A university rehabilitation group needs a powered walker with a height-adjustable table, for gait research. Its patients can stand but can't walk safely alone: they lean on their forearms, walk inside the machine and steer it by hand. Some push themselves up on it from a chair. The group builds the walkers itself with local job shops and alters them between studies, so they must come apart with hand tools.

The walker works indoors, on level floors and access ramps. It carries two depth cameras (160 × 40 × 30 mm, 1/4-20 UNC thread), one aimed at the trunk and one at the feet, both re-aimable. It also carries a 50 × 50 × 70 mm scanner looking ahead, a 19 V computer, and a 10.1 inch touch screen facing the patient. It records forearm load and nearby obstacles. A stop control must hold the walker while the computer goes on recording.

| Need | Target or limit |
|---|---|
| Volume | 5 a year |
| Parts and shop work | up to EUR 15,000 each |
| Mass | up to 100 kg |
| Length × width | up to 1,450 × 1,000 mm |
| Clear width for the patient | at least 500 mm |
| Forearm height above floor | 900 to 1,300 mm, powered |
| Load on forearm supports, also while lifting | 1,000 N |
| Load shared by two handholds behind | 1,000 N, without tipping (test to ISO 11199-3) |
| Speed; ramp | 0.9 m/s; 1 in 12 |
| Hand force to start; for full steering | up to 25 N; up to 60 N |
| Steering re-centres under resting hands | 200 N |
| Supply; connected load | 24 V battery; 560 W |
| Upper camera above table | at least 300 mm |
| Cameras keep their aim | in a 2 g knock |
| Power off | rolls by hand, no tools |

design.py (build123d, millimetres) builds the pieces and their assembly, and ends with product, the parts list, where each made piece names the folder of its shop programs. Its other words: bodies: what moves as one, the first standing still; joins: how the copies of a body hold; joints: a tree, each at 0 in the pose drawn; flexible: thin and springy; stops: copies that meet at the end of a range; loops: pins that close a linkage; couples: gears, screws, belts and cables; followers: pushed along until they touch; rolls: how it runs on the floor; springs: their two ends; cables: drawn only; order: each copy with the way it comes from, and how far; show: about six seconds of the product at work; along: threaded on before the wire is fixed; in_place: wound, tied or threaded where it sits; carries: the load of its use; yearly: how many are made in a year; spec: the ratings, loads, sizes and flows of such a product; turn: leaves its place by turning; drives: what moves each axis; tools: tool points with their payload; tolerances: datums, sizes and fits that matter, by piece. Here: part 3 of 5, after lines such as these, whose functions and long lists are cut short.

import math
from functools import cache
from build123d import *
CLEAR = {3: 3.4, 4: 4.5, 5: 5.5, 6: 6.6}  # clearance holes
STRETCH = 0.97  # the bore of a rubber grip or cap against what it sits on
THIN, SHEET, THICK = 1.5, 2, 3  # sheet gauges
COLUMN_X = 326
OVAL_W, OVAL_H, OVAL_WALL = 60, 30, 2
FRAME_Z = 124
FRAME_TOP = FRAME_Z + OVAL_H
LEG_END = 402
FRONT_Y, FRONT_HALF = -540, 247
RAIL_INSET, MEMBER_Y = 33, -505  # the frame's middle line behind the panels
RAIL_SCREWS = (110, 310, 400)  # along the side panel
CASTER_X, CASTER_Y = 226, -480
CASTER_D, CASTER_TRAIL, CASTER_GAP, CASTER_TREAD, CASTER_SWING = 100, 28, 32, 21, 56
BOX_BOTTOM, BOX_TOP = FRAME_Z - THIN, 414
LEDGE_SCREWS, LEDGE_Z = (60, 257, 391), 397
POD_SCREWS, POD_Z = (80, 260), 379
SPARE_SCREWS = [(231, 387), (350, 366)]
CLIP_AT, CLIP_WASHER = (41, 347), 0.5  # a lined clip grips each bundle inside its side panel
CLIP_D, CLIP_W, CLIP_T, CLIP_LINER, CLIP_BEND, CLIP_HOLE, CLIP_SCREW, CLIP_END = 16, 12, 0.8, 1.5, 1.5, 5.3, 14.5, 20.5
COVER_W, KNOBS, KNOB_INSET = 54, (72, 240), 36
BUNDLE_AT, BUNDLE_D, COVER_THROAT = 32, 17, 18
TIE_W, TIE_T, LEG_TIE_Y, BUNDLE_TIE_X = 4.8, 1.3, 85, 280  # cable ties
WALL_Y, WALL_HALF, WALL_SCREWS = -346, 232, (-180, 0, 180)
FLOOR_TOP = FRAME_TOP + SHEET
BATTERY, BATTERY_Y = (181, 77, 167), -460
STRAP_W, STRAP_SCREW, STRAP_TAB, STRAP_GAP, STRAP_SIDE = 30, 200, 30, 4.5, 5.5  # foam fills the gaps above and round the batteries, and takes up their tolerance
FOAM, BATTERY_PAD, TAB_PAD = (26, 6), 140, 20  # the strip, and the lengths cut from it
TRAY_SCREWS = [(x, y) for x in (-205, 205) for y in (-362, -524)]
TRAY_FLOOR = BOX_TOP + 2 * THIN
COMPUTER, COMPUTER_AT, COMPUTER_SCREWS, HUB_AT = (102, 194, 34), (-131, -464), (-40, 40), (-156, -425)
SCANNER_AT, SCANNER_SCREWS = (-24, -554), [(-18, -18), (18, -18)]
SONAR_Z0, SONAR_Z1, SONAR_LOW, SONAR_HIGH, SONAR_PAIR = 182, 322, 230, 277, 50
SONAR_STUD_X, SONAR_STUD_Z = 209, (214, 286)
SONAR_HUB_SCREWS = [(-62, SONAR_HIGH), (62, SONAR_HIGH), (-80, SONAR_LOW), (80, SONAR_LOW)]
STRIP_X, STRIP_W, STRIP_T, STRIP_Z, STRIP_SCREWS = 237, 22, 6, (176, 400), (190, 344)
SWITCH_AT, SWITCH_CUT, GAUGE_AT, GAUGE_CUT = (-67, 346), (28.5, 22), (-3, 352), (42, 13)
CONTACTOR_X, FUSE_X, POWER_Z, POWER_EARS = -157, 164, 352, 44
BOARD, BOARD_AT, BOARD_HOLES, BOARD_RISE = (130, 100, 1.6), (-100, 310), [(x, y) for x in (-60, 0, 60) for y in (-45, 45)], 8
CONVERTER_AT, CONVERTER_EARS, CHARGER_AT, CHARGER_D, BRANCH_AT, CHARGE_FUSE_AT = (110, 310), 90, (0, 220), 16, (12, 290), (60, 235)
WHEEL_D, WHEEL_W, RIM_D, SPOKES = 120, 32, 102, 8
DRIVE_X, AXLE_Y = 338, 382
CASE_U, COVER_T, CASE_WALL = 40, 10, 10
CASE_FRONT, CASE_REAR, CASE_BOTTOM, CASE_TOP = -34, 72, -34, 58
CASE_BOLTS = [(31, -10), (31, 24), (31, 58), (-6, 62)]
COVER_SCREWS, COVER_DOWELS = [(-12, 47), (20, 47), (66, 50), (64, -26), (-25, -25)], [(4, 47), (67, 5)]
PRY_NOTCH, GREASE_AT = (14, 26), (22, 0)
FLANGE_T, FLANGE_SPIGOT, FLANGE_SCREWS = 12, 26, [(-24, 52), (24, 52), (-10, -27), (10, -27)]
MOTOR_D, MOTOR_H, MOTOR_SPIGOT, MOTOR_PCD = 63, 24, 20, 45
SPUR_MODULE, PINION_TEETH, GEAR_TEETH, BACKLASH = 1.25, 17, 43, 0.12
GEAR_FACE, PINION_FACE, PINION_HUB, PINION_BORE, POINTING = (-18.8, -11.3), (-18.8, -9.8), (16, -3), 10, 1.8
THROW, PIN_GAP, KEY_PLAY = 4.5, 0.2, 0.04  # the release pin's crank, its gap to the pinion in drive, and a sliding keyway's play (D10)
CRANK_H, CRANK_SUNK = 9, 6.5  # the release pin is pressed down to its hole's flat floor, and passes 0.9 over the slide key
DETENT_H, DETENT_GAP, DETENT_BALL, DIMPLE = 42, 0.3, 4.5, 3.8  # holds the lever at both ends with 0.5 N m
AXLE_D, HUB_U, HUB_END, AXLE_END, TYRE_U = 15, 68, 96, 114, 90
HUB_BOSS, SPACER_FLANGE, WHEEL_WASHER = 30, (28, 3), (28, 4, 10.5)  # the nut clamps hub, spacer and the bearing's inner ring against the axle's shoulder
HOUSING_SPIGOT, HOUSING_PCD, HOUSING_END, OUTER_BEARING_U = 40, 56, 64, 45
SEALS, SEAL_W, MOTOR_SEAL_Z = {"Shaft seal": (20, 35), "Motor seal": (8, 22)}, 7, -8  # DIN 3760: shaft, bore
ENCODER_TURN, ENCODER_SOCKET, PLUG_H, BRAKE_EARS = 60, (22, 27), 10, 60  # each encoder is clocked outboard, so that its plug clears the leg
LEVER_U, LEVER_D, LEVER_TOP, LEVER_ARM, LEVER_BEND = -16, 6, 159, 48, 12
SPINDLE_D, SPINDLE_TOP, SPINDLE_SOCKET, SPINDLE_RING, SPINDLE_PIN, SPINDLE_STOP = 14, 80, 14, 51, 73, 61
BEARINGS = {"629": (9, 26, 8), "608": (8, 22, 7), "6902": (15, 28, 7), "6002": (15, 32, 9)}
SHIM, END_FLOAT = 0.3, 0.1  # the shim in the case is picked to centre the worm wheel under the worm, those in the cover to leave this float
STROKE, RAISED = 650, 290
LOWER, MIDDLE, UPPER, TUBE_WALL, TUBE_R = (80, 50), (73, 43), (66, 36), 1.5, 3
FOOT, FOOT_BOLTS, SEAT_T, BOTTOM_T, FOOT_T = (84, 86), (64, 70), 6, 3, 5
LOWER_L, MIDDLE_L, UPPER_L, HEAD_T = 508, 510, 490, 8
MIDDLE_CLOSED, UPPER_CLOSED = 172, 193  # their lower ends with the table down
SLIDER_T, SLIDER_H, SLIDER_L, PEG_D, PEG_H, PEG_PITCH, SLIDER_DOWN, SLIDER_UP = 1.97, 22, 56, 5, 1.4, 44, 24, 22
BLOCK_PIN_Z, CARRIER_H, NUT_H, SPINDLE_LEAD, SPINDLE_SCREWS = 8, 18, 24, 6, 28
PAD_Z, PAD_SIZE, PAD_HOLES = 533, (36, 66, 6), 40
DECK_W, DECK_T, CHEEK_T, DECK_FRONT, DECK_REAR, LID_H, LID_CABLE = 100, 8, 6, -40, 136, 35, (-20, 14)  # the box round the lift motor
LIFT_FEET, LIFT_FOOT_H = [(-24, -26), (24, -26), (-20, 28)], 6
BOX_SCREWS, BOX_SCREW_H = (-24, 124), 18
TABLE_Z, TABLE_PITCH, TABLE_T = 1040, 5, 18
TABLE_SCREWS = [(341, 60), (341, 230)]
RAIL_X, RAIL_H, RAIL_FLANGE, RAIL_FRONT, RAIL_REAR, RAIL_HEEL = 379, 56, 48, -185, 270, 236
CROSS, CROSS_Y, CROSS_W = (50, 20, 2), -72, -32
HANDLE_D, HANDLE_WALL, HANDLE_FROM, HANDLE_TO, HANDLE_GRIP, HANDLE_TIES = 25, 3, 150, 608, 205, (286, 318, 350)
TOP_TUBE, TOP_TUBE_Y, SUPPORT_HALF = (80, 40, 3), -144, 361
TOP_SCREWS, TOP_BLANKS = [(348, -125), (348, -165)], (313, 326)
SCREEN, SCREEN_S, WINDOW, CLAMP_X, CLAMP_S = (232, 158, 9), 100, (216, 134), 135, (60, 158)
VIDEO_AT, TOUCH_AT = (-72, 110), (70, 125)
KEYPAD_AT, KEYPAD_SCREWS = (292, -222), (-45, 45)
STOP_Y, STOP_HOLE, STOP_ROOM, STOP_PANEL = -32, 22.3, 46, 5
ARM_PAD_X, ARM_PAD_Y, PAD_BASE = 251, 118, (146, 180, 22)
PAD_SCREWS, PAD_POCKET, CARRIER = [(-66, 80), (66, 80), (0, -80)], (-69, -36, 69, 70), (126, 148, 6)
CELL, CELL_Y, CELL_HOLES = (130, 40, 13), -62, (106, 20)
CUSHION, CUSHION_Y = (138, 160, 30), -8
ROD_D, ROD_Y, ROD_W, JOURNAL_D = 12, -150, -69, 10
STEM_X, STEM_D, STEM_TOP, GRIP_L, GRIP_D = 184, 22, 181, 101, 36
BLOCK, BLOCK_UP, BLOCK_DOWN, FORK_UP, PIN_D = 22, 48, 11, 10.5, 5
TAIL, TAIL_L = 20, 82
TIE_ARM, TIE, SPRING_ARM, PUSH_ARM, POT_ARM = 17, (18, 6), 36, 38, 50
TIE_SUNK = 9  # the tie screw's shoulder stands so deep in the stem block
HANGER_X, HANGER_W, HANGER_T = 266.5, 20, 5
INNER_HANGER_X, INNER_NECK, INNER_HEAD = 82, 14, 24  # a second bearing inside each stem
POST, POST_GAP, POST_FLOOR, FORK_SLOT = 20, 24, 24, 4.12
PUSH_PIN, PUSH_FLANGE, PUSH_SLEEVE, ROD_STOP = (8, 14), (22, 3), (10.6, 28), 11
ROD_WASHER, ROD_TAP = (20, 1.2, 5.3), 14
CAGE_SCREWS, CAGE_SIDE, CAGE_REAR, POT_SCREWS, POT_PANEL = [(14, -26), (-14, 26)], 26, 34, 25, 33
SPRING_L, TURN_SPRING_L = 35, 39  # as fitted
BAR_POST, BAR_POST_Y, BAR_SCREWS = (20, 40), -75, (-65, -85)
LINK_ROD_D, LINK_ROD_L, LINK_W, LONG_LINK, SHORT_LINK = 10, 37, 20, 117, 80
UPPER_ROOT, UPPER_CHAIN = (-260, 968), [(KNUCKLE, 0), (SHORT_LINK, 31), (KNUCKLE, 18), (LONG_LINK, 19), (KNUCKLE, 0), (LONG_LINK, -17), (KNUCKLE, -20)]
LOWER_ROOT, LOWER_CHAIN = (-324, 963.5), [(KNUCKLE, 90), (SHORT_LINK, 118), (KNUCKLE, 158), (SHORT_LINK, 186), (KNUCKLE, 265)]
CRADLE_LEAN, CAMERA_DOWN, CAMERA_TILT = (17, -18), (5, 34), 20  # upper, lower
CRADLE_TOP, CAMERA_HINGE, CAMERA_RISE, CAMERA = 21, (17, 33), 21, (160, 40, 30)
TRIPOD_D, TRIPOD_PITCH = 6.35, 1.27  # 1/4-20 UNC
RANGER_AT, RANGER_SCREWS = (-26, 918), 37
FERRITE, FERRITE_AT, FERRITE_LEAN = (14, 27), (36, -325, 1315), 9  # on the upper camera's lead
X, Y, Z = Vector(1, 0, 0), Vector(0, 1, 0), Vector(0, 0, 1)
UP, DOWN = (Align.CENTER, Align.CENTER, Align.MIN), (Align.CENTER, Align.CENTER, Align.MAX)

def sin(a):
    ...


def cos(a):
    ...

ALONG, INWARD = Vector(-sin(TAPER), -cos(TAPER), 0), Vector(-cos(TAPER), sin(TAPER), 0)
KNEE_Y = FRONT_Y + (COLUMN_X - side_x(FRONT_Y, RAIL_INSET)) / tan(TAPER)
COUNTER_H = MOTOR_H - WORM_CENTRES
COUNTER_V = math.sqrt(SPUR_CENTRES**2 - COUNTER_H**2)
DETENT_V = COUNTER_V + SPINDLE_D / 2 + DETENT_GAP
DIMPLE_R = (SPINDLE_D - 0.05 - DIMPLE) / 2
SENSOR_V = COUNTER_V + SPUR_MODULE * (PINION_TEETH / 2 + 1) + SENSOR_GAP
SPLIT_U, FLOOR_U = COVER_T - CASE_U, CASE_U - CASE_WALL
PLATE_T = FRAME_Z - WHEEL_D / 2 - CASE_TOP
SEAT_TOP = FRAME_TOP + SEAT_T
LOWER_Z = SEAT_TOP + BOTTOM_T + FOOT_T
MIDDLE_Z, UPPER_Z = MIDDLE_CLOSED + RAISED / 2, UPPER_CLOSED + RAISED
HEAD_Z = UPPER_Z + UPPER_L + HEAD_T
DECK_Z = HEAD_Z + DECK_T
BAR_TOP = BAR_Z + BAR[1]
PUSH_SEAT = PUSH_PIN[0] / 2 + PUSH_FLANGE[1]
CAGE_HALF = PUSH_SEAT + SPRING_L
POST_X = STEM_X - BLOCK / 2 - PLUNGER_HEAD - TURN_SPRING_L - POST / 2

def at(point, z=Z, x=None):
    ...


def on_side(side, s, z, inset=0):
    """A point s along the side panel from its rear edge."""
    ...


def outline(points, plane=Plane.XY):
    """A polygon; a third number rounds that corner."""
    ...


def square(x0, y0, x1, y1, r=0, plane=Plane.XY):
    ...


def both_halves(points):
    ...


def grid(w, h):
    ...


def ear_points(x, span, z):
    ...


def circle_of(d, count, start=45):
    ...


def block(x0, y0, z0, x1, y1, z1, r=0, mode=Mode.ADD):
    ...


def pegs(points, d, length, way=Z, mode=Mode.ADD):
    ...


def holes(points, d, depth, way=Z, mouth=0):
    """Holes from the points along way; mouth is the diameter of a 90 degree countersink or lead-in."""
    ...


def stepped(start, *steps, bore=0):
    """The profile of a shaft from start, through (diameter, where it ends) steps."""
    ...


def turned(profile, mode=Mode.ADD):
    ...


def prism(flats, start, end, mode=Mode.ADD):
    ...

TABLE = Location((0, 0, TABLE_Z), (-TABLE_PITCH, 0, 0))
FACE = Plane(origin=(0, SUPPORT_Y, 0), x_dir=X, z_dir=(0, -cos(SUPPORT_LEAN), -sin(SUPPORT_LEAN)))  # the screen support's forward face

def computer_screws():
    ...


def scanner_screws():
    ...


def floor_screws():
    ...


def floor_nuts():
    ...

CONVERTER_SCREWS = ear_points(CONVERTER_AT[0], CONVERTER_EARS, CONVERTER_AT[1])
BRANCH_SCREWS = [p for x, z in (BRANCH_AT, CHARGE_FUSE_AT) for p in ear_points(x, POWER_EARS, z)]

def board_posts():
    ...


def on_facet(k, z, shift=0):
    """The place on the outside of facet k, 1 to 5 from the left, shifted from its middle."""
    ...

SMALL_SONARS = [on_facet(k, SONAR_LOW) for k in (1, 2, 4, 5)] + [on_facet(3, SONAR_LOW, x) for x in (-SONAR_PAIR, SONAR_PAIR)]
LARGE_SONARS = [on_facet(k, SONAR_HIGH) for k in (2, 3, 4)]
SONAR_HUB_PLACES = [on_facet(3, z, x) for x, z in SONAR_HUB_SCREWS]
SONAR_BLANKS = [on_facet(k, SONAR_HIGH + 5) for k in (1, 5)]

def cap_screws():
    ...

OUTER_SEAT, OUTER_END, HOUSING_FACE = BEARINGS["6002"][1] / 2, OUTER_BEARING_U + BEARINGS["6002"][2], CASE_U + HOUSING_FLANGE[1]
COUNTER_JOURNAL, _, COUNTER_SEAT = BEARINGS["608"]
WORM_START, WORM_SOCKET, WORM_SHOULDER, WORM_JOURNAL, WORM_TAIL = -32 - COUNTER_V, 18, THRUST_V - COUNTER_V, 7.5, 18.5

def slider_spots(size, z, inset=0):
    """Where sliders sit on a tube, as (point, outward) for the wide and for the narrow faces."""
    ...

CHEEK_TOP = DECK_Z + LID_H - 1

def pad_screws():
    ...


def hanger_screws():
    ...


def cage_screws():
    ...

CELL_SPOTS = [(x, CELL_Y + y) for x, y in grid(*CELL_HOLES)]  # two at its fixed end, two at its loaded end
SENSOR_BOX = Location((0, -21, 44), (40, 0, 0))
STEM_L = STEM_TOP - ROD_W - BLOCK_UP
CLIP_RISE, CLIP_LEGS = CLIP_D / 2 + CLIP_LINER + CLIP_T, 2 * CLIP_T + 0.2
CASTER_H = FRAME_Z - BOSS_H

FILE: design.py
@cache
def make_caster_body():
    """Swivels about z; the wheels trail toward +x."""
    axle, half = (CASTER_TRAIL, 0, CASTER_D / 2 - CASTER_H), CASTER_GAP / 2
    with BuildPart() as body:
        turned([(0, -62), (half - 0.5, -62), (half - 0.5, -30), (20, -12), (20, -11), (19.3, -11), (19.3, -10), (20, -10), (20, -5.1), (0, -5.1)])
        pegs([Vector(axle) - Y * (half - 0.5)], 76, 2 * half - 1, Y)
        block(-20, -half + 3, -CASTER_H, 4, half - 3, -62, mode=Mode.SUBTRACT)
        for way in (Y, -Y):
            holes([Vector(axle) + way * (half - 0.5)], CASTER_D + 2, 10, way)
            pegs([axle], 10, half + 12, way)
            pegs([Vector(axle) + way * (half + 12)], 14, 2, way)
        turned(stepped(-44.1, (16.2, -39.9), (12.1, 0)), Mode.SUBTRACT)
    return body.part


@cache
def make_caster_wheel():
    """z runs outward from the caster's middle."""
    inner, outer = CASTER_GAP / 2, CASTER_GAP / 2 + CASTER_TREAD
    with BuildPart() as wheel:
        turned([(5.05, inner), (43, inner), (43, outer), (30, outer + 2), (0, outer + 3), (0, inner + 14.1), (7.1, inner + 14.1), (7.1, inner + 11.9), (5.05, inner + 11.9)])
    return wheel.part


@cache
def make_caster_tread():
    inner, outer = CASTER_GAP / 2, CASTER_GAP / 2 + CASTER_TREAD
    with BuildPart() as tread:
        turned([(43, inner), (CASTER_D / 2, inner, 5), (CASTER_D / 2, outer, 5), (43, outer)])
    return tread.part


# the telescopic spindle: two 6 mm leads in series, its threads left plain
SPINDLE_FOOT = MIDDLE_CLOSED - SEAT_TOP - BOTTOM_T
SPINDLE_HEAD = UPPER_CLOSED - MIDDLE_CLOSED + NUT_H + STROKE / 2


@cache
def make_solid_spindle():
    stop = SPINDLE_FOOT + STROKE / 2 + 26
    with BuildPart() as spindle:
        block(-20, -8, 0, 20, 8, SPINDLE_FOOT, 4)
        turned(stepped(0, (10, stop), (13, stop + 4)))
        holes(ear_points(0, SPINDLE_SCREWS, 0), 4, SPINDLE_FOOT)
    return spindle.part


@cache
def make_hollow_spindle():
    with BuildPart() as spindle:
        turned(stepped(1, (18, 5), (26, 13), (18, SPINDLE_HEAD), bore=10.1))
        prism(19, SPINDLE_HEAD, SPINDLE_HEAD + 25)
        holes([(0, 0, 26)], 13.6, SPINDLE_HEAD)
    return spindle.part

def tube_block(size, height):
    x, y = size[0] / 2 - TUBE_WALL - 0.1, size[1] / 2 - TUBE_WALL - 0.1
    block(-x, -y, 0, x, y, height, 3)
    holes([(0, 0)], 18.1, height)
    for way in (X, -X):
        holes([way * (size[0] / 2 - 16) + Z * BLOCK_PIN_Z], 3.92, 16, way)


@cache
def make_spindle_carrier():
    with BuildPart() as carrier:
        tube_block(MIDDLE, CARRIER_H)
        holes([(0, 0, 4.9)], 26.2, 8.2)
    return carrier.part


@cache
def make_spindle_nut():
    with BuildPart() as nut:
        tube_block(UPPER, NUT_H)
    return nut.part


TUBE_TOP = HEAD_Z - UPPER_Z - 13


@cache
def make_support_tube():
    with BuildPart() as support:
        turned([(13.5, NUT_H), (15, NUT_H), (15, TUBE_TOP), (11, TUBE_TOP), (11, TUBE_TOP - 7), (9.5, TUBE_TOP - 7), (9.5, TUBE_TOP - 9), (13.5, TUBE_TOP - 9)])
    return support.part


@cache
def make_drive_tube():
    with BuildPart() as drive:
        turned(stepped(NUT_H + 1, (25, TUBE_TOP - 10), (12, TUBE_TOP - 7), (8, TUBE_TOP), (12, TUBE_TOP + 6), (8, TUBE_TOP + 20)))
        prism(6.85, TUBE_TOP + 20, TUBE_TOP + 48)
        prism(19.2, NUT_H, TUBE_TOP - 20, Mode.SUBTRACT)
    return drive.part


@cache
def make_lift_motor():
    """Worm case and flat-sided motor, on the motor deck"""
    with BuildPart() as motor:
        turned([(7.05, 4), (29, 4), (29, 26, 3), (12, 26), (12, 31), (7.05, 31)])
        extrude(outline([(0, 1, 11), (42, 1, 11), (42, 33, 11), (0, 33, 11)], Plane.XZ.offset(-34)), -82)
        pegs([(21, -16, 17)], 18, 136, Y)
        pegs(LIFT_FEET, 11, LIFT_FOOT_H)
        pegs([(0.82 * x, 0.82 * y) for x, y in LIFT_FEET], 10, LIFT_FOOT_H)
        holes(LIFT_FEET, CLEAR[4], LIFT_FOOT_H)
        holes([(0, 0, 10.9)], 34, 12.2)
    return motor.part


@cache
def make_lift_worm_wheel():
    with BuildPart() as wheel:
        turned(stepped(4, (14, 11), (33, 23), (14, 31)))
        prism(6.95, 4, 31, Mode.SUBTRACT)
    return wheel.part


@cache
def make_battery():
    w, d, h = BATTERY[0] / 2, BATTERY[1] / 2, BATTERY[2]
    with BuildPart() as battery:
        block(-w, -d, 0, w, d, h, 4)
        chamfer(battery.edges().group_by(Axis.Z)[-1], 2)
        for x in (-w + 14, w - 14):  # terminals
            block(x - 14, d - 20, h - 14, x + 14, d, h, mode=Mode.SUBTRACT)
            block(x - 6, d - 11, h - 14, x + 6, d - 9, h - 1)
    return battery.part


@cache
def make_foam_pad(length):
    with BuildPart() as pad:
        Box(length, *FOAM, align=UP)
    return pad.part


def eared_box(w, h, depth, span, ear_y=0, hole=4, r=3):
    """A case on z = 0 with two fixing ears."""
    block(-w / 2, -h / 2, 0, w / 2, h / 2, depth, r)
    block(-span / 2 - 6, min(ear_y, 0) - 6, 0, span / 2 + 6, ear_y + 6, 4, 2)
    holes(ear_points(0, span, ear_y), hole, 4)


POD_SPAN, POD_DROP = POD_SCREWS[1] - POD_SCREWS[0], 62


@cache
def make_lift_controller():
    with BuildPart() as unit:
        eared_box(230, 100, 38, POD_SPAN, POD_DROP)
        for y in (-30, -10, 10, 30):  # sockets
            block(107, y - 6, 12, 115, y + 6, 26, mode=Mode.SUBTRACT)
    return unit.part


@cache
def make_motor_driver():
    with BuildPart() as unit:
        eared_box(130, 96, 14, POD_SPAN, POD_DROP)
        with Locations((0, 0, 14)):
            with GridLocations(0, 9, 1, 10):
                Box(90, 2.5, 22, align=UP)  # fins
        for x in (-56, 56):
            block(x - 7, -32, 14, x + 7, 32, 30)  # terminals
    return unit.part


@cache
def make_contactor():
    with BuildPart() as unit:
        eared_box(32, 40, 40, POWER_EARS)
        pegs([(0, -10, 40), (0, 10, 40)], 6, 8)
    return unit.part


@cache
def make_fuse_holder():
    with BuildPart() as unit:
        eared_box(32, 24, 24, POWER_EARS)
        block(-14, -4, 24, 14, 4, 34, 1)
    return unit.part


@cache
def make_converter():
    with BuildPart() as unit:
        eared_box(74, 74, 20, CONVERTER_EARS, hole=CLEAR[4])
        with Locations((0, 0, 20)):
            with GridLocations(8, 0, 9, 1):
                Box(2, 66, 10, align=UP)
    return unit.part


def panel_unit(cut, rim, depth):
    block(-cut[0] / 2, -cut[1] / 2, -depth, cut[0] / 2, cut[1] / 2, 0)
    block(-cut[0] / 2 - rim, -cut[1] / 2 - rim, 0, cut[0] / 2 + rim, cut[1] / 2 + rim, 1.5, 1)
    for side in (-1, 1):  # a spring arm at each end, whose barb catches behind the panel
        x = cut[0] / 2
        extrude(outline([(side * x, -SHEET), (side * (x + 0.5), -SHEET), (side * x, -SHEET - 4)], Plane.XZ), 3, both=True)
        extrude(outline([(side * (x - 1), -13), (side * (x - 1), -1), (side * x, -1), (side * x, -0.3), (side * (x - 2), -0.3), (side * (x - 2), -13)], Plane.XZ), cut[1], both=True,
                mode=Mode.SUBTRACT)


@cache
def make_main_switch():
    with BuildPart() as unit:
        panel_unit(SWITCH_CUT, 1.3, 17)
        extrude(outline([(-11, 1), (11, 1), (11, 5), (0, 3), (-11, 2.4)], Plane.XZ), 8, both=True)
        for x, y in grid(10, 11):
            block(x - 0.4, y - 3.15, -26, x + 0.4, y + 3.15, -17)
    return unit.part


@cache
def make_battery_gauge():
    with BuildPart() as unit:
        panel_unit(GAUGE_CUT, 1.3, 18)
        block(-17, -4.5, 1, 17, 4.5, 1.5, mode=Mode.SUBTRACT)
    return unit.part


@cache
def make_charging_socket():
    with BuildPart() as unit:
        turned(stepped(-14, (CHARGER_D, 0), (19, 2), (CHARGER_D, 8)))
        holes([(0, 0, 8)], 13, 7, -Z)
    return unit.part


@cache
def make_sonar(d):
    with BuildPart() as sonar:
        turned([(0, -16), (d / 2, -16), (d / 2, 0), (d / 2 + 2.5, 0), (d / 2 + 2, 3), (d / 2 - 2, 4), (d / 2 - 2, 7), (d / 2 - 3.5, 7), (d / 2 - 3.5, 6), (0, 6)])
    return sonar.part


@cache
def make_sonar_hub():
    """A board on four posts behind the housing's front"""
    with BuildPart() as hub:
        block(-88, SONAR_LOW - 8, -25.6, 88, SONAR_HIGH + 8, -24, 2)
        pegs(SONAR_HUB_SCREWS, 6, 24, -Z)
        holes(SONAR_HUB_SCREWS, 3, 8, -Z)
        block(-12, SONAR_LOW + 14, -34, 12, SONAR_LOW + 26, -25)
    return hub.part


@cache
def make_computer():
    w, l, h = COMPUTER[0] / 2, COMPUTER[1] / 2, COMPUTER[2]
    with BuildPart() as computer:
        extrude(outline([(-l + 2, 0), (l - 2, 0), (l, 2), (l, h - 4), (l - 6, h), (-l + 6, h), (-l, h - 4), (-l, 2)], Plane.YZ), w, both=True)
        with BuildPart(mode=Mode.PRIVATE) as vent:
            prism(5.2, 0, 3)
        with Locations(at((0, -l, h / 2 - 1), Y, X)):
            with HexLocations(3.9, 13, 3):
                add(vent.part, mode=Mode.SUBTRACT)
        for y in (-50, 20, 42, 64):  # ports
            block(-w, y - 7, 12, 6 - w, y + 7, 19, mode=Mode.SUBTRACT)
            block(w - 6, y - 7, 12, w, y + 7, 19, mode=Mode.SUBTRACT)
        with BuildSketch(Plane.XY.offset(h)):  # round vent in the lid
            with Locations((0, -52)):
                for d in (60, 46, 32):
                    Circle(d / 2)
                    Circle(d / 2 - 2.5, mode=Mode.SUBTRACT)
                with PolarLocations(0, 3):
                    Rectangle(64, 3, mode=Mode.SUBTRACT)
        extrude(amount=-1, mode=Mode.SUBTRACT)
        holes([(0, y) for y in COMPUTER_SCREWS], 4, 8)
    return computer.part


@cache
def make_usb_hub():
    with BuildPart() as hub:
        block(-24, -31, 0, 24, 31, 18, 2)
        for y in (-18, 0, 18):
            block(18, y - 6.5, 6, 24, y + 6.5, 12, mode=Mode.SUBTRACT)
    return hub.part


@cache
def make_scanner():
    with BuildPart() as scanner:
        block(-25, -25, 0, 25, 25, 44, 3)
        turned([(0, 44), (21.5, 44), (21.5, 57), (20, 58), (20, 70, 2), (0, 70)])
        holes(SCANNER_SCREWS, 3, 6)
    return scanner.part


@cache
def make_screen():
    w, h, t = SCREEN[0] / 2, SCREEN[1] / 2, SCREEN[2]
    with BuildPart() as screen:
        block(-w, -h, 0, w, h, t, 1)
        block(-w + 2, -h + 30, t - 0.5, w - 2, -h + 31, t, mode=Mode.SUBTRACT)
    return screen.part


@cache
def make_screen_glass():
    with BuildPart() as glass:
        block(0.5 - WINDOW[0] / 2, 0.5 - WINDOW[1] / 2, -THICK, WINDOW[0] / 2 - 0.5, WINDOW[1] / 2 - 0.5, 0, 2)
    return glass.part


@cache
def make_video_board():
    with BuildPart() as board:
        pegs(grid(56, 88), 5, 5)
        block(-34, -49, 5, 34, 49, 6.6)
        for x0, y0, x1, y1, top in ((-9, -6, 9, 12, 8.5), (-26, -49, -10, -37, 13), (-2, -49, 22, -39, 13), (-24, 36, 20, 44, 11), (24, -20, 32, 24, 11)):
            block(x0, y0, 6.6, x1, y1, top)
        pegs([(-24, y, 6.6) for y in (-24, -12, 0, 12, 24)], 6.3, 7)
    return board.part


@cache
def make_video_plugs():
    with BuildPart() as plugs:
        block(-26, -82, 6, -10, -49, 14, 2)
        block(-2, -86, 6, 22, -49, 15, 2)
        block(-12, -60, 8, 0, -52, 12)
    return plugs.part


@cache
def make_touch_board():
    with BuildPart() as board:
        block(-12, -22, 0, 12, 22, 2)
        block(-5, -12, 2, 5, 2, 5)
    return board.part


@cache
def make_keypad():
    """Hangs under z = 0; its slanted face looks forward and up."""
    face = Plane(origin=(0, -28, 0), x_dir=X, z_dir=(0, -cos(30), sin(30)))
    with BuildPart() as keypad:
        extrude(outline([(34, 0), (-28, 0), (-28 - 42 * sin(30), -42 * cos(30), 3), (-36, -42), (34, -26)], Plane.YZ), 75, both=True)
        with Locations(at((12, 0, -142), Y)):
            Cylinder(108, 160, mode=Mode.SUBTRACT)
        pegs([face.from_local_coords((x, y, 0)) for x, y in ((-60, -12), (-44, -12), (-28, -12), (-12, -12), (-58, -29), (44, -10), (58, -27))], 11, 1.5, face.z_dir)
        extrude(square(2, -27, 30, -7, 1, face), -1, mode=Mode.SUBTRACT)
        holes([(x, 0) for x in KEYPAD_SCREWS], 4, 8, -Z)
    return keypad.part


@cache
def make_stop_body():
    with BuildPart() as body:
        turned([(0, -13), (11, -13), (11, 0), (14.75, 0), (14.75, 11, 1.2), (9.1, 11), (9.1, 5), (0, 5)])
    return body.part


@cache
def make_stop_head():
    with BuildPart() as head:
        turned([(0, 5), (9, 5), (9, 20), (20, 20, 1.5), (20, 39, 8), (0, 39)])
    return head.part


@cache
def make_stop_contacts():
    with BuildPart() as contacts:
        turned(stepped(-13, (29.5, -STOP_PANEL), bore=22))  # fixing collar
        block(-14.75, -14.75, -19, 14.75, 14.75, -13, 2)
        block(-19, -9.8, -47, 19, 9.8, -19)
    return contacts.part


@cache
def make_load_cell():
    w, d, h = CELL[0] / 2, CELL[1] / 2, CELL[2]
    with BuildPart() as cell:
        extrude(outline([(-w, 0), (26 - w, 0), (26 - w, 1), (w, 1), (w, h), (w - 26, h), (w - 26, h - 1), (-w, h - 1)], Plane.XZ), d, both=True)
        holes([(x, -d, h / 2) for x in (-32, 32)], 8, 2 * d, Y)
        block(-32, -d, h / 2 - 1.5, 32, d, h / 2 + 1.5, mode=Mode.SUBTRACT)
        holes(grid(*CELL_HOLES), 5, h)
    return cell.part


@cache
def make_cushion():
    w, l, h = CUSHION[0] / 2, CUSHION[1] / 2, CUSHION[2]
    with BuildPart() as cushion:
        block(-w, -l, 0, w, l, h, 16)
        fillet(cushion.edges().group_by(Axis.Z)[-1], 8)
        holes([(0, -l - 1, h + 174)], 360, 2 * l + 2, Y)  # the forearm's trough
        extrude(square(-w - 1, -l - 1, w + 1, l + 1, 16, Plane.XY.offset(8)) - square(1 - w, 1 - l, w - 1, l - 1, 15, Plane.XY.offset(8)), 1.5, mode=Mode.SUBTRACT)  # the cover's seam
        block(-CARRIER[0] / 2, -CARRIER[1] / 2, 0, CARRIER[0] / 2, CARRIER[1] / 2, CARRIER[2], 8, Mode.SUBTRACT)
        holes([(x, y - CUSHION_Y) for x, y in CELL_SPOTS[2:]], 11, CARRIER[2] + 4)
    return cushion.part


@cache
def make_grip():
    bore = STRETCH * STEM_D / 2
    with BuildPart() as grip:
        turned([(bore, 3 - GRIP_L), (GRIP_D / 2, 3 - GRIP_L), (GRIP_D / 2 - 2, 12 - GRIP_L), (GRIP_D / 2 - 1, 3, 2), (0, 3), (0, 0), (bore, 0)])
        holes([(-20, -GRIP_D / 2 - 11, -14 - 21 * k) for k in range(4)], 30, 40, X)  # finger grooves
    return grip.part


@cache
def make_handle_grip(closed):
    bore = STRETCH * HANDLE_D / 2
    end = [(17.5, HANDLE_GRIP + 3, 2), (0, HANDLE_GRIP + 3), (0, HANDLE_GRIP)] if closed else [(17.5, HANDLE_GRIP, 2)]
    ribs = [p for z in range(6, 100, 12) for p in ((16, z), (18.5, z + 3), (18.5, z + 7), (16, z + 10))]
    with BuildPart() as grip:
        turned([(bore, 0), (16, 0), *ribs, (17.5, 110), *end, (bore, HANDLE_GRIP)])
    return grip.part


@cache
def make_motion_sensor():
    with BuildPart() as sensor:
        block(-22, -10, 0, 22, 10, 6, 2)
    return sensor.part


@cache
def make_slide_pot():
    with BuildPart() as body:
        block(-29, -6, -1, 29, 6, 0)
        block(-23, -6, -7, 23, 6, 0)
        block(-19, -3.5, -5.4, 19, 3.5, -1, mode=Mode.SUBTRACT)
        block(-17, -0.9, -1, 17, 0.9, 0, mode=Mode.SUBTRACT)
        holes(ear_points(0, 2 * POT_SCREWS, 0), 3, 1, -Z)
        for x in (-21, 17.5, 21.5):
            for y in (-2.5, 2.5):  # a row of pins for each track
                block(x - 0.4, y - 0.2, -10.5, x + 0.4, y + 0.2, -7)
    return body.part


@cache
def make_slide_pot_lever():
    with BuildPart() as lever:
        block(-4, -3.4, -3.5, 4, 3.4, -1.1)
        block(-2, -0.6, -3.5, 2, 0.6, 15)
    return lever.part


@cache
def make_rotary_pot():
    with BuildPart() as body:
        turned([(0, -13.5), (8.25, -13.5, 0.8), (8.25, 0), (3.5, 0), (3.5, 7), (3.06, 7), (3.06, -1.5), (0, -1.5)])
        for z in (-3.3, -8.3):  # one wafer for each track
            block(-7, -12.5, z, 7, -4, z + 1.4)
            for x in (-5, 0, 5):
                block(x - 1.1, -17.5, z - 0.5, x + 1.1, -9, z)
        block(7.35, -1.2, -0.5, 8.25, 1.2, 1.5)
    return body.part


@cache
def make_rotary_pot_shaft():
    with BuildPart() as shaft:
        pegs([(0, 0, -1.4)], 6, 21.4)
        block(-3, -3, 10, 3, -1.5, 20, mode=Mode.SUBTRACT)
    return shaft.part


@cache
def make_panel_nut(d, flats, height):
    with BuildPart() as nut:
        prism(flats, 0, height)
        holes([(0, 0)], d, height)
    return nut.part


@cache
def make_camera():
    """Looks along +y from above its tilt hinge."""
    w, d, h = CAMERA
    with BuildPart() as camera:
        with BuildSketch(Plane.XZ):
            with Locations((0, CAMERA_RISE)):
                SlotOverall(w, h)
        extrude(amount=d / 2, both=True)
        chamfer(camera.edges().group_by(Axis.Y)[-1], 1.5)
        holes([(x, d / 2, CAMERA_RISE) for x in (-38, 12, 37)], 12, 2, -Y)
        pegs([(-8, 0, 0)], 11, 16, X)
        block(-8, -4, 0, 8, 4, CAMERA_RISE)
    return camera.part


@cache
def make_camera_back():
    w, d, h = CAMERA
    with BuildPart() as back:
        with BuildSketch(Plane.XZ.offset(d / 2)):
            with Locations((0, CAMERA_RISE)):
                SlotOverall(w - 4, h - 4)
        extrude(amount=1.5)
        holes([(x, -d / 2, CAMERA_RISE) for x in (-w / 2 + 9, w / 2 - 9)], 5, 2, -Y)
    return back.part


@cache
def make_camera_foot():
    drop = CRADLE_TOP - CAMERA_HINGE[1]
    with BuildPart() as foot:
        block(-26, -24, drop, 26, 22, drop + 5.5, 8)
        for side in (-1, 1):
            pegs([(8 * side, 0, 0)], 11, 8, X * side)
            block(8 * side, -4, drop, 16 * side, 4, 0)
        holes([(0, 0, drop)], TRIPOD_D, 5.5)
    return foot.part


@cache
def make_ferrite():
    with BuildPart() as sleeve:
        turned([(2, 0), (FERRITE[0] / 2, 0, 2), (FERRITE[0] / 2, FERRITE[1], 2), (2, FERRITE[1])])
    return sleeve.part


@cache
def make_ranger():
    with BuildPart() as ranger:
        block(-14.75, -6.5, 0, 14.75, 6.5, 13.5, 1)
        block(-22, -3.7, 0, 22, 3.7, 1.5, 3)
        holes(ear_points(0, RANGER_SCREWS, 0), 3.2, 1.5)
        holes([(-10, 0, 13.5), (8, 0, 13.5)], 7, 1, -Z)
    return ranger.part


# ---------------------------------------------------------------- places
def twin(place, t=0):
    """The place on the right for one on the left; a flat piece of thickness t is turned over."""
    plane = Plane(place)
    origin, x, z = (Vector(-v.X, v.Y, v.Z) for v in (plane.origin, plane.x_dir, plane.z_dir))
    return at(origin + z * t, -z if t else z, x)


def both(frame, *places, t=0):
    left = [frame * place for place in places or [Location()]]
    return [twin(place, t) for place in left] + left


def each(frames, *places):
    return [frame * place for frame in frames for place in places or [Location()]]


def spots(points, z, way=Z):
    return [at((x, y, z), way) for x, y in points]


WORLD = Location()
FRAME_MID = FRAME_Z + OVAL_H / 2
PANEL = at(on_side(1, 0, 0), INWARD, ALONG)
CLIP = PANEL * Pos(CLIP_AT[0] - CLIP_SCREW, CLIP_AT[1], THIN)
FRONT, WALL = Pos(0, FRONT_Y, 0), Pos(0, WALL_Y, 0)
CASTERS = [at((side * CASTER_X, CASTER_Y, CASTER_H), Z, (cos(CASTER_SWING), sin(CASTER_SWING), 0)) for side in (-1, 1)]
CASTER_AXLE = Vector(CASTER_TRAIL, 0, CASTER_D / 2 - CASTER_H)
CONTROL_BOARD = at((BOARD_AT[0], WALL_Y + SHEET / 2 - BOARD_RISE, BOARD_AT[1]), -Y, X)
POD = Pos(sum(POD_SCREWS) / 2, POD_Z - POD_DROP, THIN)
STRAP = at((0, BATTERY_Y, FLOOR_TOP + BATTERY[2] + STRAP_GAP + SHEET), -Z, X)

GEARBOX = Pos(DRIVE_X, AXLE_Y, WHEEL_D / 2)
MESH = math.degrees(math.atan2(-COUNTER_H, -COUNTER_V))
AXLE_TURN = MESH + (MESH - 90) * PINION_TEETH / GEAR_TEETH
ON_AXLE = GEARBOX * at((0, 0, 0), X, (0, cos(AXLE_TURN), sin(AXLE_TURN)))
ON_COUNTER = GEARBOX * at((0, COUNTER_V, COUNTER_H), X, Z)
ON_WORM = GEARBOX * at((0, COUNTER_V, MOTOR_H), Y, -Z)
ON_FLANGE = GEARBOX * at((0, CASE_FRONT, MOTOR_H), Y, Z)
ON_MOTOR = ON_FLANGE * Pos(0, 0, -FLANGE_T)
ON_ENCODER = ON_MOTOR * Rot(0, 0, ENCODER_TURN)
ON_RELEASE = GEARBOX * Pos(LEVER_U, COUNTER_V, 0)
BEARING_PLACES = {"Inner axle bearing": ("6902", both(ON_AXLE, Pos(0, 0, SPLIT_U - 7))), "Outer axle bearing": ("6002", both(ON_AXLE, Pos(0, 0, OUTER_BEARING_U))),
                  "Countershaft bearing": ("608", both(ON_COUNTER, Pos(0, 0, SPLIT_U - COUNTER_SEAT), Pos(0, 0, FLOOR_U))), "Worm bearing": ("629", both(ON_WORM, Pos(0, 0, WORM_SHOULDER))),
                  "Head bearing": ("608", both(Pos(COLUMN_X, 0, HEAD_Z - 7)))}

COLUMNS = [Pos(side * COLUMN_X, 0, 0) for side in (-1, 1)]
DECKS, MIDDLES, UPPERS = (each(COLUMNS, Pos(0, 0, z)) for z in (DECK_Z, MIDDLE_Z, UPPER_Z))
SLIDER_RINGS = [(LOWER, LOWER_Z + LOWER_L - SLIDER_DOWN, -1), (MIDDLE, MIDDLE_Z + SLIDER_UP, 1), (MIDDLE, MIDDLE_Z + MIDDLE_L - SLIDER_DOWN, -1), (UPPER, UPPER_Z + SLIDER_UP, 1)]


def sliders(face):
    """Four rings of sliders, inside (-1) or outside (1) their tubes, on the wide (0) or the narrow (1) faces."""
    return each(COLUMNS, *[at(p, way * out, way.cross(Z)) for size, z, out in SLIDER_RINGS for p, way in slider_spots(size, z, TUBE_WALL if out < 0 else 0)[face]])


HANDLE = TABLE * at((RAIL_X - THICK - HANDLE_D / 2, HANDLE_FROM, -THICK - HANDLE_D / 2), Y, X)
HANDLE_END = Pos(0, 0, HANDLE_TO - HANDLE_FROM)
ON_FACE = TABLE * Location(FACE)
PADS = [TABLE * Pos(side * ARM_PAD_X, ARM_PAD_Y, TABLE_T) for side in (-1, 1)]
PAD_TOP = PAD_BASE[2] + CELL[2] + SHEET
ROD = TABLE * Pos(0, ROD_Y, ROD_W)
STEMS = [ROD * Pos(side * STEM_X, 0, 0) for side in (-1, 1)]
ROTARY_POT = STEMS[0] * at((0, POT_PANEL, 0), -Y, X)
TURN_POSTS = both(Pos(POST_X, 0, 0) * ROD)
TURN_SEATS = each(TURN_POSTS, at((POST / 2, 0, SPRING_ARM), X, Z))
PUSH_WAYS = [ROD * at((0, 0, PUSH_ARM), way, Z) for way in (-Y, Y)]  # forward, reverse
SLIDE_POT = ROD * at((CAGE_SIDE, 0, POT_ARM), -X, Y)
STOP = TABLE * Pos(0, STOP_Y, TABLE_T)


def chain(root, steps, outside):
    """An arm's rods, and a frame between each two: x across, y along the arm, z to the outside of its bow."""
    rods, frames = [Vector(0, *root)], []
    for length, heading in steps:
        way = Vector(0, -sin(heading), cos(heading))
        frames.append((length, at(rods[-1] + way * length / 2, X.cross(way) * outside, X)))
        rods.append(rods[-1] + way * length)
    return rods, frames


ARMS = [chain(UPPER_ROOT, UPPER_CHAIN, 1), chain(LOWER_ROOT, LOWER_CHAIN, -1)]
CRADLES = [Location(rods[-1], (lean, 0, 0)) for (rods, _), lean in zip(ARMS, CRADLE_LEAN)]
CAMERA_FEET = each(CRADLES, Pos(0, *CAMERA_HINGE))
CAMERAS = [Location(foot.position, (-down, 0, 0)) for foot, down in zip(CAMERA_FEET, CAMERA_DOWN)]


def spans(length, first=0, last=None):
    return [frame for _, frames in ARMS for size, frame in frames[first:last] if size == length]


def links(length):
    return each(spans(length), at((-LINK_ROD_L / 2 - THICK, 0, 0), X, Y), at((LINK_ROD_L / 2, 0, 0), X, Y))


DOWELS = {"Cover dowel": (4, 12), "Release pin": (3, 12), "Stop pin": (3, 12), "Carrier pin": (4, 16), "Nut pin": (4, 16), "Stem pin": (PIN_D, BLOCK), "Push pin": PUSH_PIN}
PLACES = {
    # frame and casters
    "Leg": both(at((COLUMN_X, LEG_END, FRAME_MID), -Y, X)),
    "Frame rail": both(at((COLUMN_X, KNEE_Y, FRAME_MID), ALONG, -INWARD)),
    "Front member": [at((0, MEMBER_Y, FRAME_MID), X, -Y)],
    "Leg cap": both(at((COLUMN_X, LEG_END, FRAME_MID), Y, X)),
    "Column seat": each(COLUMNS, Pos(0, 0, FRAME_TOP)),
    "Caster boss": CASTERS,
    "Drive plate": both(GEARBOX, Pos(0, 0, CASE_TOP), t=PLATE_T),
    "Drive cheek": both(at((COLUMN_X + OVAL_W / 2, AXLE_Y, FRAME_Z), X, Y), t=THICK),
    "Floor rivet nut": spots(floor_screws(), FRAME_TOP),
    "Panel rivet nut": both(WORLD, *[at(on_side(1, s, FRAME_Z, RAIL_INSET), -Z) for s in RAIL_SCREWS[::2]]),
    "Leg tie": [at((side * COLUMN_X, LEG_TIE_Y, FRAME_MID), -Y * side, X * side) for side in (-1, 1)],
    "Caster stem": CASTERS,
    "Caster body": CASTERS,
    "Caster wheel": each(CASTERS, at(CASTER_AXLE, -Y), at(CASTER_AXLE, Y)),
    "Caster tread": each(CASTERS, at(CASTER_AXLE, -Y), at(CASTER_AXLE, Y)),
    # box
    "Right side panel": [twin(PANEL)],
    "Left side panel": [PANEL],
    "Right ledge": [twin(PANEL * Pos(0, 0, THIN))],
    "Left ledge": [PANEL * Pos(0, 0, THIN)],
    "Ledge screw": both(PANEL, *spots([(s, LEDGE_Z) for s in LEDGE_SCREWS], 0, -Z)),
    "Ledge nut": both(PANEL, *spots([(s, LEDGE_Z) for s in LEDGE_SCREWS], THIN + SHEET)),
    "Ledge tab": both(WORLD, *[at((x, y, BOX_TOP - 2 * SHEET), Z, way) for (x, y), way in zip(TRAY_SCREWS[2:], (X, -ALONG))]),
    "Spare screw": both(PANEL, *spots(SPARE_SCREWS, 0, -Z)),
    **dict.fromkeys(["Clip band", "Clip liner"], both(CLIP)),
    "Clip screw": both(CLIP, Pos(CLIP_SCREW, 0, CLIP_LEGS + CLIP_WASHER)),
    "Clip washer": both(CLIP, Pos(CLIP_SCREW, 0, CLIP_LEGS)),
    "Clip nut": both(PANEL, *spots([CLIP_AT], 0, -Z)),
    "Panel screw": both(PANEL, *[at((s, BOX_BOTTOM, RAIL_INSET), -Y) for s in RAIL_SCREWS[::2]]),
    "Lift controller": [twin(PANEL * POD) * Rot(0, 0, 180)],
    "Motor driver": [PANEL * POD],
    "Pod screw": both(PANEL, *spots([(s, POD_Z) for s in POD_SCREWS], 0, -Z)),
    "Front stud": both(FRONT, *[at((SONAR_STUD_X, SHEET + THIN, z), -Y) for z in SONAR_STUD_Z]),
    "Dome nut": both(FRONT, *[at((SONAR_STUD_X, -THIN, z), -Y) for z in SONAR_STUD_Z]),
    "Front panel": [FRONT * at((0, 0, 0), Y, -X)],
    "Corner strip": [FRONT * Pos(STRIP_X, -STRIP_T / 2, 0)],
    "Strip screw": [FRONT * at((STRIP_X - 4, -STRIP_T, z), -Y) for z in STRIP_SCREWS],
    "Strip nut": [FRONT * at((STRIP_X - 4, SHEET + THIN, z), Y) for z in STRIP_SCREWS],
    "Panel grommet": [FRONT * at((0, 0, SONAR_LOW + 20), -Y)],
    "Contactor": [FRONT * at((CONTACTOR_X, SHEET, POWER_Z), Y, -X)],
    "Fuse holder": [FRONT * at((FUSE_X, SHEET, POWER_Z), Y, -X)],
    "Power screw": [FRONT * at((x, 0, z), -Y) for middle in (CONTACTOR_X, FUSE_X) for x, z in ear_points(middle, POWER_EARS, POWER_Z)],
    "Main switch": [FRONT * at((SWITCH_AT[0], 0, SWITCH_AT[1]), -Y, X)],
    "Battery gauge": [FRONT * at((GAUGE_AT[0], 0, GAUGE_AT[1]), -Y, X)],
    "Sonar housing": [FRONT],
    "Sonar cap": [FRONT * Pos(0, 0, z) for z in (SONAR_Z0, SONAR_Z1 - THIN)],
    "Small sonar": each([FRONT], *SMALL_SONARS),
    "Large sonar": each([FRONT], *LARGE_SONARS),
    "Small sonar nut": each(each([FRONT], *SMALL_SONARS), at((0, 0, -THIN), -Z)),
    "Large sonar nut": each(each([FRONT], *LARGE_SONARS), at((0, 0, -THIN), -Z)),
    "Sonar hub": [FRONT * on_facet(3, 0) * Pos(0, 0, -THIN)],
    "Sonar screw": each([FRONT], *SONAR_HUB_PLACES, *SONAR_BLANKS),
    "Side cover": both(at(on_side(1, 0, BOX_TOP), Z, ALONG), t=THIN),
    "Cover grommet": both(at(on_side(1, BUNDLE_AT, BOX_TOP + THIN, KNOB_INSET))),
    "Cover stud": both(WORLD, *[at(on_side(1, s, BOX_TOP - SHEET, KNOB_INSET)) for s in KNOBS]),
    "Ball knob": both(WORLD, *[at(on_side(1, s, BOX_TOP + THIN, KNOB_INSET)) for s in KNOBS]),
    "Lid": [Pos(0, 0, BOX_TOP)],
    "Tray": [Pos(0, 0, BOX_TOP + THIN)],
    "Tray screw": spots(TRAY_SCREWS, TRAY_FLOOR),
    "Tray nut": spots(TRAY_SCREWS, BOX_TOP - 2 * SHEET, -Z),
    "Computer": [Pos(*COMPUTER_AT, TRAY_FLOOR)],
    "Computer screw": spots(computer_screws(), BOX_TOP, -Z),
    "USB hub": [Pos(*HUB_AT, TRAY_FLOOR + COMPUTER[2])],
    "Scanner": [Pos(*SCANNER_AT, TRAY_FLOOR)],
    "Scanner screw": spots(scanner_screws(), BOX_TOP + THIN, -Z),
    "Floor": [Pos(0, 0, FRAME_TOP)],
    "Floor screw": spots(floor_screws(), FLOOR_TOP),
    "Floor nut": spots(floor_nuts(), FRAME_TOP, -Z),
    "Inner wall": [WALL],
    "Wall screw": spots(floor_nuts()[:3], FLOOR_TOP + SHEET),
    "Edge strip": both(WALL * Pos(WALL_HALF, 0, 0)),
    "Standoff": [WALL * at((x, SHEET / 2, z), -Y) for x, z in board_posts()],
    "Control board": [CONTROL_BOARD],
    "Board screw": each([CONTROL_BOARD], *spots(BOARD_HOLES, BOARD[2])),
    "Converter": [WALL * at((CONVERTER_AT[0], -SHEET / 2, CONVERTER_AT[1]), -Y, X)],
    "Converter screw": [WALL * at((x, -SHEET / 2 - 4, z), -Y) for x, z in CONVERTER_SCREWS],
    "Converter nut": [WALL * at((x, SHEET / 2, z), Y) for x, z in CONVERTER_SCREWS],

    "Branch fuse holder": [WALL * at((BRANCH_AT[0], -SHEET / 2, BRANCH_AT[1]), -Y, X)],
    "Charge fuse holder": [WALL * at((CHARGE_FUSE_AT[0], -SHEET / 2, CHARGE_FUSE_AT[1]), -Y, X)],
    "Branch screw": [WALL * at((x, SHEET / 2, z), Y) for x, z in BRANCH_SCREWS],
    "Charging socket": [WALL * at((CHARGER_AT[0], SHEET / 2, CHARGER_AT[1]), Y)],
    "Socket nut": [WALL * at((CHARGER_AT[0], -SHEET / 2, CHARGER_AT[1]), -Y)],
    "Battery": [Pos(x, y, FLOOR_TOP) for x, y in ear_points(0, BATTERY[0], BATTERY_Y)],
    "Battery strap": [STRAP],
    "Battery pad": each([STRAP], *spots(ear_points(0, BATTERY[0], 0), SHEET), *[at(way * (BATTERY[0] + STRAP_SIDE) + Z * BATTERY[2] / 2, -way, Z) for way in (-X, X)]),
    "Tab pad": each([STRAP], *[at(Vector(x, 0, STRAP_TAB - TAB_PAD / 2) + way * (BATTERY[1] / 2 + STRAP_SIDE), -way, Z) for x, _ in ear_points(0, BATTERY[0], 0) for way in (-Y, Y)]),
    "Strap screw": spots(floor_nuts()[3:], FLOOR_TOP + SHEET),
    # wheel drives
    "Right gear case": [twin(GEARBOX)],
    "Left gear case": [GEARBOX],
    "Right gear cover": [twin(GEARBOX)],
    "Left gear cover": [GEARBOX],
    "Cover dowel": both(GEARBOX, *[at((SPLIT_U - 6, v, h), X) for v, h in COVER_DOWELS]),
    "Cover screw": both(GEARBOX, *[at((-CASE_U, v, h), -X) for v, h in COVER_SCREWS]),
    "Case bolt": both(GEARBOX, *spots(CASE_BOLTS, CASE_TOP + PLATE_T)),
    "Motor flange": both(ON_FLANGE),
    "Flange screw": both(GEARBOX, *[at((u, CASE_FRONT - FLANGE_T, h), -Y) for u, h in FLANGE_SCREWS]),
    "Motor screw": both(ON_FLANGE, *spots(circle_of(MOTOR_PCD, 4), 0)),
    "Motor seal": both(ON_FLANGE, Pos(0, 0, MOTOR_SEAL_Z)),
    **dict.fromkeys(["Motor can", "Motor end cap", "Motor brake"], both(ON_MOTOR)),
    **dict.fromkeys(["Motor encoder", "Encoder plug"], both(ON_ENCODER)),
    "Armature": both(ON_MOTOR, Rot(0, 0, 180)),
    "Worm": both(ON_WORM),
    "Motor key": both(ON_MOTOR, Rot(0, 0, 180)),
    "Worm nut": both(ON_WORM, Pos(0, 0, WORM_SHOULDER + BEARINGS["629"][2])),
    "Thrust cap": both(GEARBOX, at((0, CASE_REAR, MOTOR_H), Y, Z)),
    "Cap screw": both(GEARBOX, *[at((u, CASE_REAR + 4, h), Y) for u, h in cap_screws()]),
    "Grease plug": both(GEARBOX, at((GREASE_AT[0], CASE_REAR, GREASE_AT[1]), Y)),
    "Mesh spring": both(ON_COUNTER, Pos(0, 0, PINION_FACE[1])),
    "Mesh sensor": both(GEARBOX, at((LEVER_U, SENSOR_V, COUNTER_H), Y)),
    "Sensor nut": both(GEARBOX, at((LEVER_U, CASE_REAR, COUNTER_H), Y)),
    "Detent body": both(GEARBOX, at((LEVER_U, DETENT_V, DETENT_H), -Y)),
    "Detent ball": both(GEARBOX, at((LEVER_U, COUNTER_V + DIMPLE_R + DETENT_BALL / 2 / sin(45), DETENT_H), -Y)),
    "Axle shim": both(ON_AXLE, Pos(0, 0, SPLIT_U - BEARINGS["6902"][2] - END_FLOAT - SHIM)),
    "Countershaft shim": both(ON_COUNTER, Pos(0, 0, SPLIT_U - COUNTER_SEAT - END_FLOAT - SHIM), Pos(0, 0, FLOOR_U + COUNTER_SEAT)),
    **dict.fromkeys(["Countershaft", "Slide key", "Hub key", "Worm wheel", "Pinion", "Pinion sleeve"], both(ON_COUNTER)),
    **dict.fromkeys(["Axle", "Gear key", "Wheel key", "Axle gear", "Wheel spacer", "Wheel hub", "Tyre"], both(ON_AXLE)),
    "Axle housing": both(GEARBOX, at((0, 0, 0), X, Y)),
    "Housing screw": both(GEARBOX, *[at((HOUSING_FACE, v, h), X) for v, h in circle_of(HOUSING_PCD, 4)]),
    "Shaft seal": both(ON_AXLE, at((0, 0, HOUSING_END), -Z)),
    "Wheel washer": both(ON_AXLE, Pos(0, 0, HUB_END)),
    "Wheel nut": both(ON_AXLE, Pos(0, 0, HUB_END + WHEEL_WASHER[1])),
    **dict.fromkeys(["Release spindle", "Release lever"], both(ON_RELEASE)),
    "Release pin": both(ON_RELEASE, Pos(-THROW, 0, CRANK_H + CRANK_SUNK - DOWELS["Release pin"][1])),
    "Stop pin": both(ON_RELEASE, at((-1, 0, SPINDLE_STOP), X)),
    "O-ring": both(ON_RELEASE, Pos(0, 0, SPINDLE_RING)),
    "Lever pin": both(ON_RELEASE, at((0, 0, SPINDLE_PIN), X)),
    "Lever cap": both(ON_RELEASE, at((LEVER_ARM, 0, LEVER_TOP), X)),
    **{f"{name} {ring} ring": places for name, (_, places) in BEARING_PLACES.items() for ring in ("inner", "outer")},
    # lifting columns
    "Bottom plate": each(COLUMNS, Pos(0, 0, SEAT_TOP)),
    "Foot flange": each(COLUMNS, Pos(0, 0, SEAT_TOP + BOTTOM_T)),
    "Foot bolt": each(COLUMNS, *spots(grid(*FOOT_BOLTS), LOWER_Z)),
    "Lower tube": each(COLUMNS, Pos(0, 0, LOWER_Z)),
    "Column pad": both(at((COLUMN_X + LOWER[0] / 2, 0, PAD_Z), X, Z)),
    **dict.fromkeys(["Middle tube", "Spindle carrier", "Hollow spindle"], MIDDLES),
    **dict.fromkeys(["Upper tube", "Spindle nut", "Support tube", "Drive tube"], UPPERS),
    "Spindle bearing": each(UPPERS, Pos(0, 0, TUBE_TOP - 7)),
    "Solid spindle": each(COLUMNS, Pos(0, 0, SEAT_TOP + BOTTOM_T)),
    "Spindle screw": each(COLUMNS, *spots(ear_points(0, SPINDLE_SCREWS, 0), SEAT_TOP, -Z)),
    "Carrier pin": each(MIDDLES, *[at(way * (MIDDLE[0] / 2 - 16) + Z * BLOCK_PIN_Z, way) for way in (-X, X)]),
    "Nut pin": each(UPPERS, *[at(way * (UPPER[0] / 2 - 16) + Z * BLOCK_PIN_Z, way) for way in (-X, X)]),
    "Wide slider": sliders(0),
    "Round slider": sliders(1),
    "Head plate": each(COLUMNS, Pos(0, 0, HEAD_Z - HEAD_T)),
    **dict.fromkeys(["Motor deck", "Motor lid", "Lift motor", "Lift worm wheel"], DECKS),
    "Deck cheek": each(DECKS, *[at((x, 0, 0), X, Y) for x in (-DECK_W / 2, DECK_W / 2 - CHEEK_T)]),
    "Lift motor screw": each(DECKS, *spots(LIFT_FEET, LIFT_FOOT_H)),
    "Lid screw": each(DECKS, at((0, DECK_FRONT - THIN, -DECK_T / 2), -Y), at((0, DECK_REAR + THIN, -DECK_T / 2), Y)),
    "Lid grommet": each(DECKS, at((LID_CABLE[0], DECK_REAR + THIN, LID_CABLE[1]), Y)),
    "Rail screw": both(DECKS[1], *[at((DECK_W / 2 + THICK, y, BOX_SCREW_H), X) for y in BOX_SCREWS]),
    # table
    "Right side rail": [TABLE * at((-RAIL_X, 0, 0), X, -Y)],
    "Left side rail": [TABLE * at((RAIL_X, 0, 0), -X, -Y)],
    "Rail seat": both(at((COLUMN_X + DECK_W / 2 - CHEEK_T, 0, CHEEK_TOP), X, Y), t=THICK),
    "Cross tube": [TABLE * at((0, CROSS_Y, CROSS_W), X, Y)],
    "Tube plug": both(TABLE, at((RAIL_X, CROSS_Y, CROSS_W), X, Y)),
    "Bundle tie": [TABLE * at((side * BUNDLE_TIE_X, CROSS_Y, CROSS_W), -X, -Y) for side in (-1, 1)],
    "Rear handle": both(HANDLE),
    "Handle tie": [TABLE * at((THICK + HANDLE_D / 2 - RAIL_X, y, -THICK - HANDLE_D / 2), Y, -Z) for y in HANDLE_TIES],
    "Right handle grip": [twin(HANDLE * HANDLE_END * Pos(0, 0, -HANDLE_GRIP))],
    "Left handle grip": [HANDLE * HANDLE_END * Pos(0, 0, -HANDLE_GRIP)],
    "Sensor housing": [twin(HANDLE * HANDLE_END)],
    "Motion sensor": [twin(HANDLE * HANDLE_END) * SENSOR_BOX * at((15, 5, 0), -X, Z)],
    "Bar post": [at((0, BAR_POST_Y, BAR_TOP), Z, -Y)],
    "Table": [TABLE],
    "Table screw": each([TABLE], *spots(both_halves(TABLE_SCREWS), -THICK, -Z)),
    "Screen support": [TABLE],
    "Top tube": [TABLE * at((0, TOP_TUBE_Y, THICK + TOP_TUBE[1] / 2), X, Y)],
    "Top screw": each([TABLE], *spots(both_halves(TOP_SCREWS), -THICK, -Z)),
    "Top rivet nut": each([TABLE], *spots(both_halves(TOP_SCREWS) + hanger_screws(), THICK, -Z)),
    "Cage rivet nut": each([TABLE], *spots(cage_screws(), THICK, -Z)),
    "Blanking screw": [TABLE * at((-x, TOP_TUBE_Y - TOP_TUBE[0] / 2, THICK + TOP_TUBE[1] / 2), -Y) for x in TOP_BLANKS],
    **dict.fromkeys(["Screen", "Screen glass"], [ON_FACE * Pos(0, SCREEN_S, 0)]),
    **dict.fromkeys(["Video board", "Video plugs"], [ON_FACE * Pos(*VIDEO_AT, SCREEN[2])]),
    "Touch board": [ON_FACE * Pos(*TOUCH_AT, SCREEN[2])],
    "Screen clamp": both(ON_FACE, Pos(CLAMP_X, sum(CLAMP_S) / 2, 0)),
    "Clamp screw": both(ON_FACE, *spots([(CLAMP_X, s) for s in CLAMP_S], 5)),
    "Clamp nut": both(ON_FACE, *spots([(CLAMP_X, s) for s in CLAMP_S], -THICK, -Z)),
    "Keypad": [TABLE * Pos(*KEYPAD_AT)],
    "Keypad screw": each([TABLE], *spots([(KEYPAD_AT[0] + x, KEYPAD_AT[1]) for x in KEYPAD_SCREWS], THICK)),
    **dict.fromkeys(["Stop body", "Stop head", "Stop contacts"], [STOP]),
    "Pad base": PADS,
    "Pad washer": each([TABLE], *spots(pad_screws(), 0, -Z)),
    "Pad screw": each([TABLE], *spots(pad_screws(), -0.8, -Z)),
    "Load cell": each(PADS, Pos(0, CELL_Y, PAD_BASE[2])),
    "Cell screw": each(PADS, *spots(CELL_SPOTS[:2], PAD_BASE[2] - 8, -Z)),
    "Pad plate": each(PADS, at((0, 0, PAD_TOP), -Z, -X)),
    "Pad carrier": each(PADS, Pos(0, 0, PAD_TOP)),
    "Plate screw": each(PADS, *spots(CELL_SPOTS[2:], PAD_TOP + CARRIER[2])),
    "Cushion": each(PADS, Pos(0, CUSHION_Y, PAD_TOP)),
    # handlebar
    "Rocker rod": [ROD * at((0, 0, 0), X, Y)],
    "Hanger": both(ROD, at((HANGER_X, 0, 0), X, Z)),
    "Hanger bush": both(ROD, at((HANGER_X - 1, 0, 0), X)),
    "Inner hanger": both(ROD, at((INNER_HANGER_X, 0, 0), X, Z)),
    "Inner bush": both(ROD, at((INNER_HANGER_X - 1, 0, 0), X)),
    "Hanger screw": each([TABLE], *spots(hanger_screws(), -HANGER_T, -Z)),
    "Stem block": STEMS,
    "Stem": each(STEMS, Pos(0, 0, BLOCK_UP)),
    "Grip": each(STEMS, Pos(0, 0, BLOCK_UP + STEM_L)),
    "Stem tail": [STEMS[0] * at((0, 0, -BLOCK_DOWN), -Z, X)],
    "Tail sleeve": [STEMS[0] * Pos(0, 0, -BLOCK_DOWN - TAIL_L)],
    "Pot pin": [STEMS[0] * at((0, 0, 0), Y, -Z)],
    "Pot screw": [STEMS[0] * at((0, BLOCK / 2 + 7, -6.5), -Z)],
    "Stem pin": [STEMS[1] * at((0, -BLOCK / 2, 0), Y)],
    "Tie bar": [ROD * at((0, -BLOCK / 2 - 0.5, TIE_ARM), -Y, X)],
    "Tie screw": each(STEMS, at((0, TIE_SUNK - BLOCK / 2, TIE_ARM), -Y)),
    "Push post": [ROD],
    "Post pin": [ROD * at((0, 0, 0), Y, X)],
    "Turn post": TURN_POSTS,
    "Post screw": [ROD * at((POST_X, POST / 2, 0), Y)],
    "Bracket screw": [ROD * at((-POST_X, POT_PANEL, 0), Y)],
    **dict.fromkeys(["Pot bracket", "Rotary pot", "Rotary pot shaft"], [ROTARY_POT]),
    "Rotary pot nut": [ROTARY_POT * Pos(0, 0, 2)],
    "Plunger guide": TURN_SEATS,
    "Plunger": each(TURN_SEATS, Pos(0, 0, TURN_SPRING_L)),
    "Plunger nut": each(TURN_SEATS, at((0, 0, -POST), -Z)),
    "Turn spring": TURN_SEATS,
    "Push pin": both(ROD, at((POST, 0, PUSH_ARM), -X)),
    "Spring rod": PUSH_WAYS[:1],
    "Push plunger": each(PUSH_WAYS, Pos(0, 0, PUSH_PIN[0] / 2)),
    "Push spring": each(PUSH_WAYS[:1], Pos(0, 0, PUSH_SEAT)),
    "Reverse spring": each(PUSH_WAYS[1:], Pos(0, 0, PUSH_SEAT)),
    "Rod washer": each(PUSH_WAYS[1:], Pos(0, 0, CAGE_HALF)),
    "Rod screw": [way * Pos(0, 0, CAGE_HALF + t) for way, t in zip(PUSH_WAYS, (THICK, ROD_WASHER[1]))],
    "Spring cage": [TABLE * at((0, ROD_Y, 0), -Z, -X)],
    "Cage screw": each([TABLE], *spots(cage_screws(), -THICK, -Z)),
    **dict.fromkeys(["Slide pot", "Slide pot lever"], [SLIDE_POT]),
    "Slide pot screw": each([SLIDE_POT], *spots(ear_points(0, 2 * POT_SCREWS, 0), THICK)),
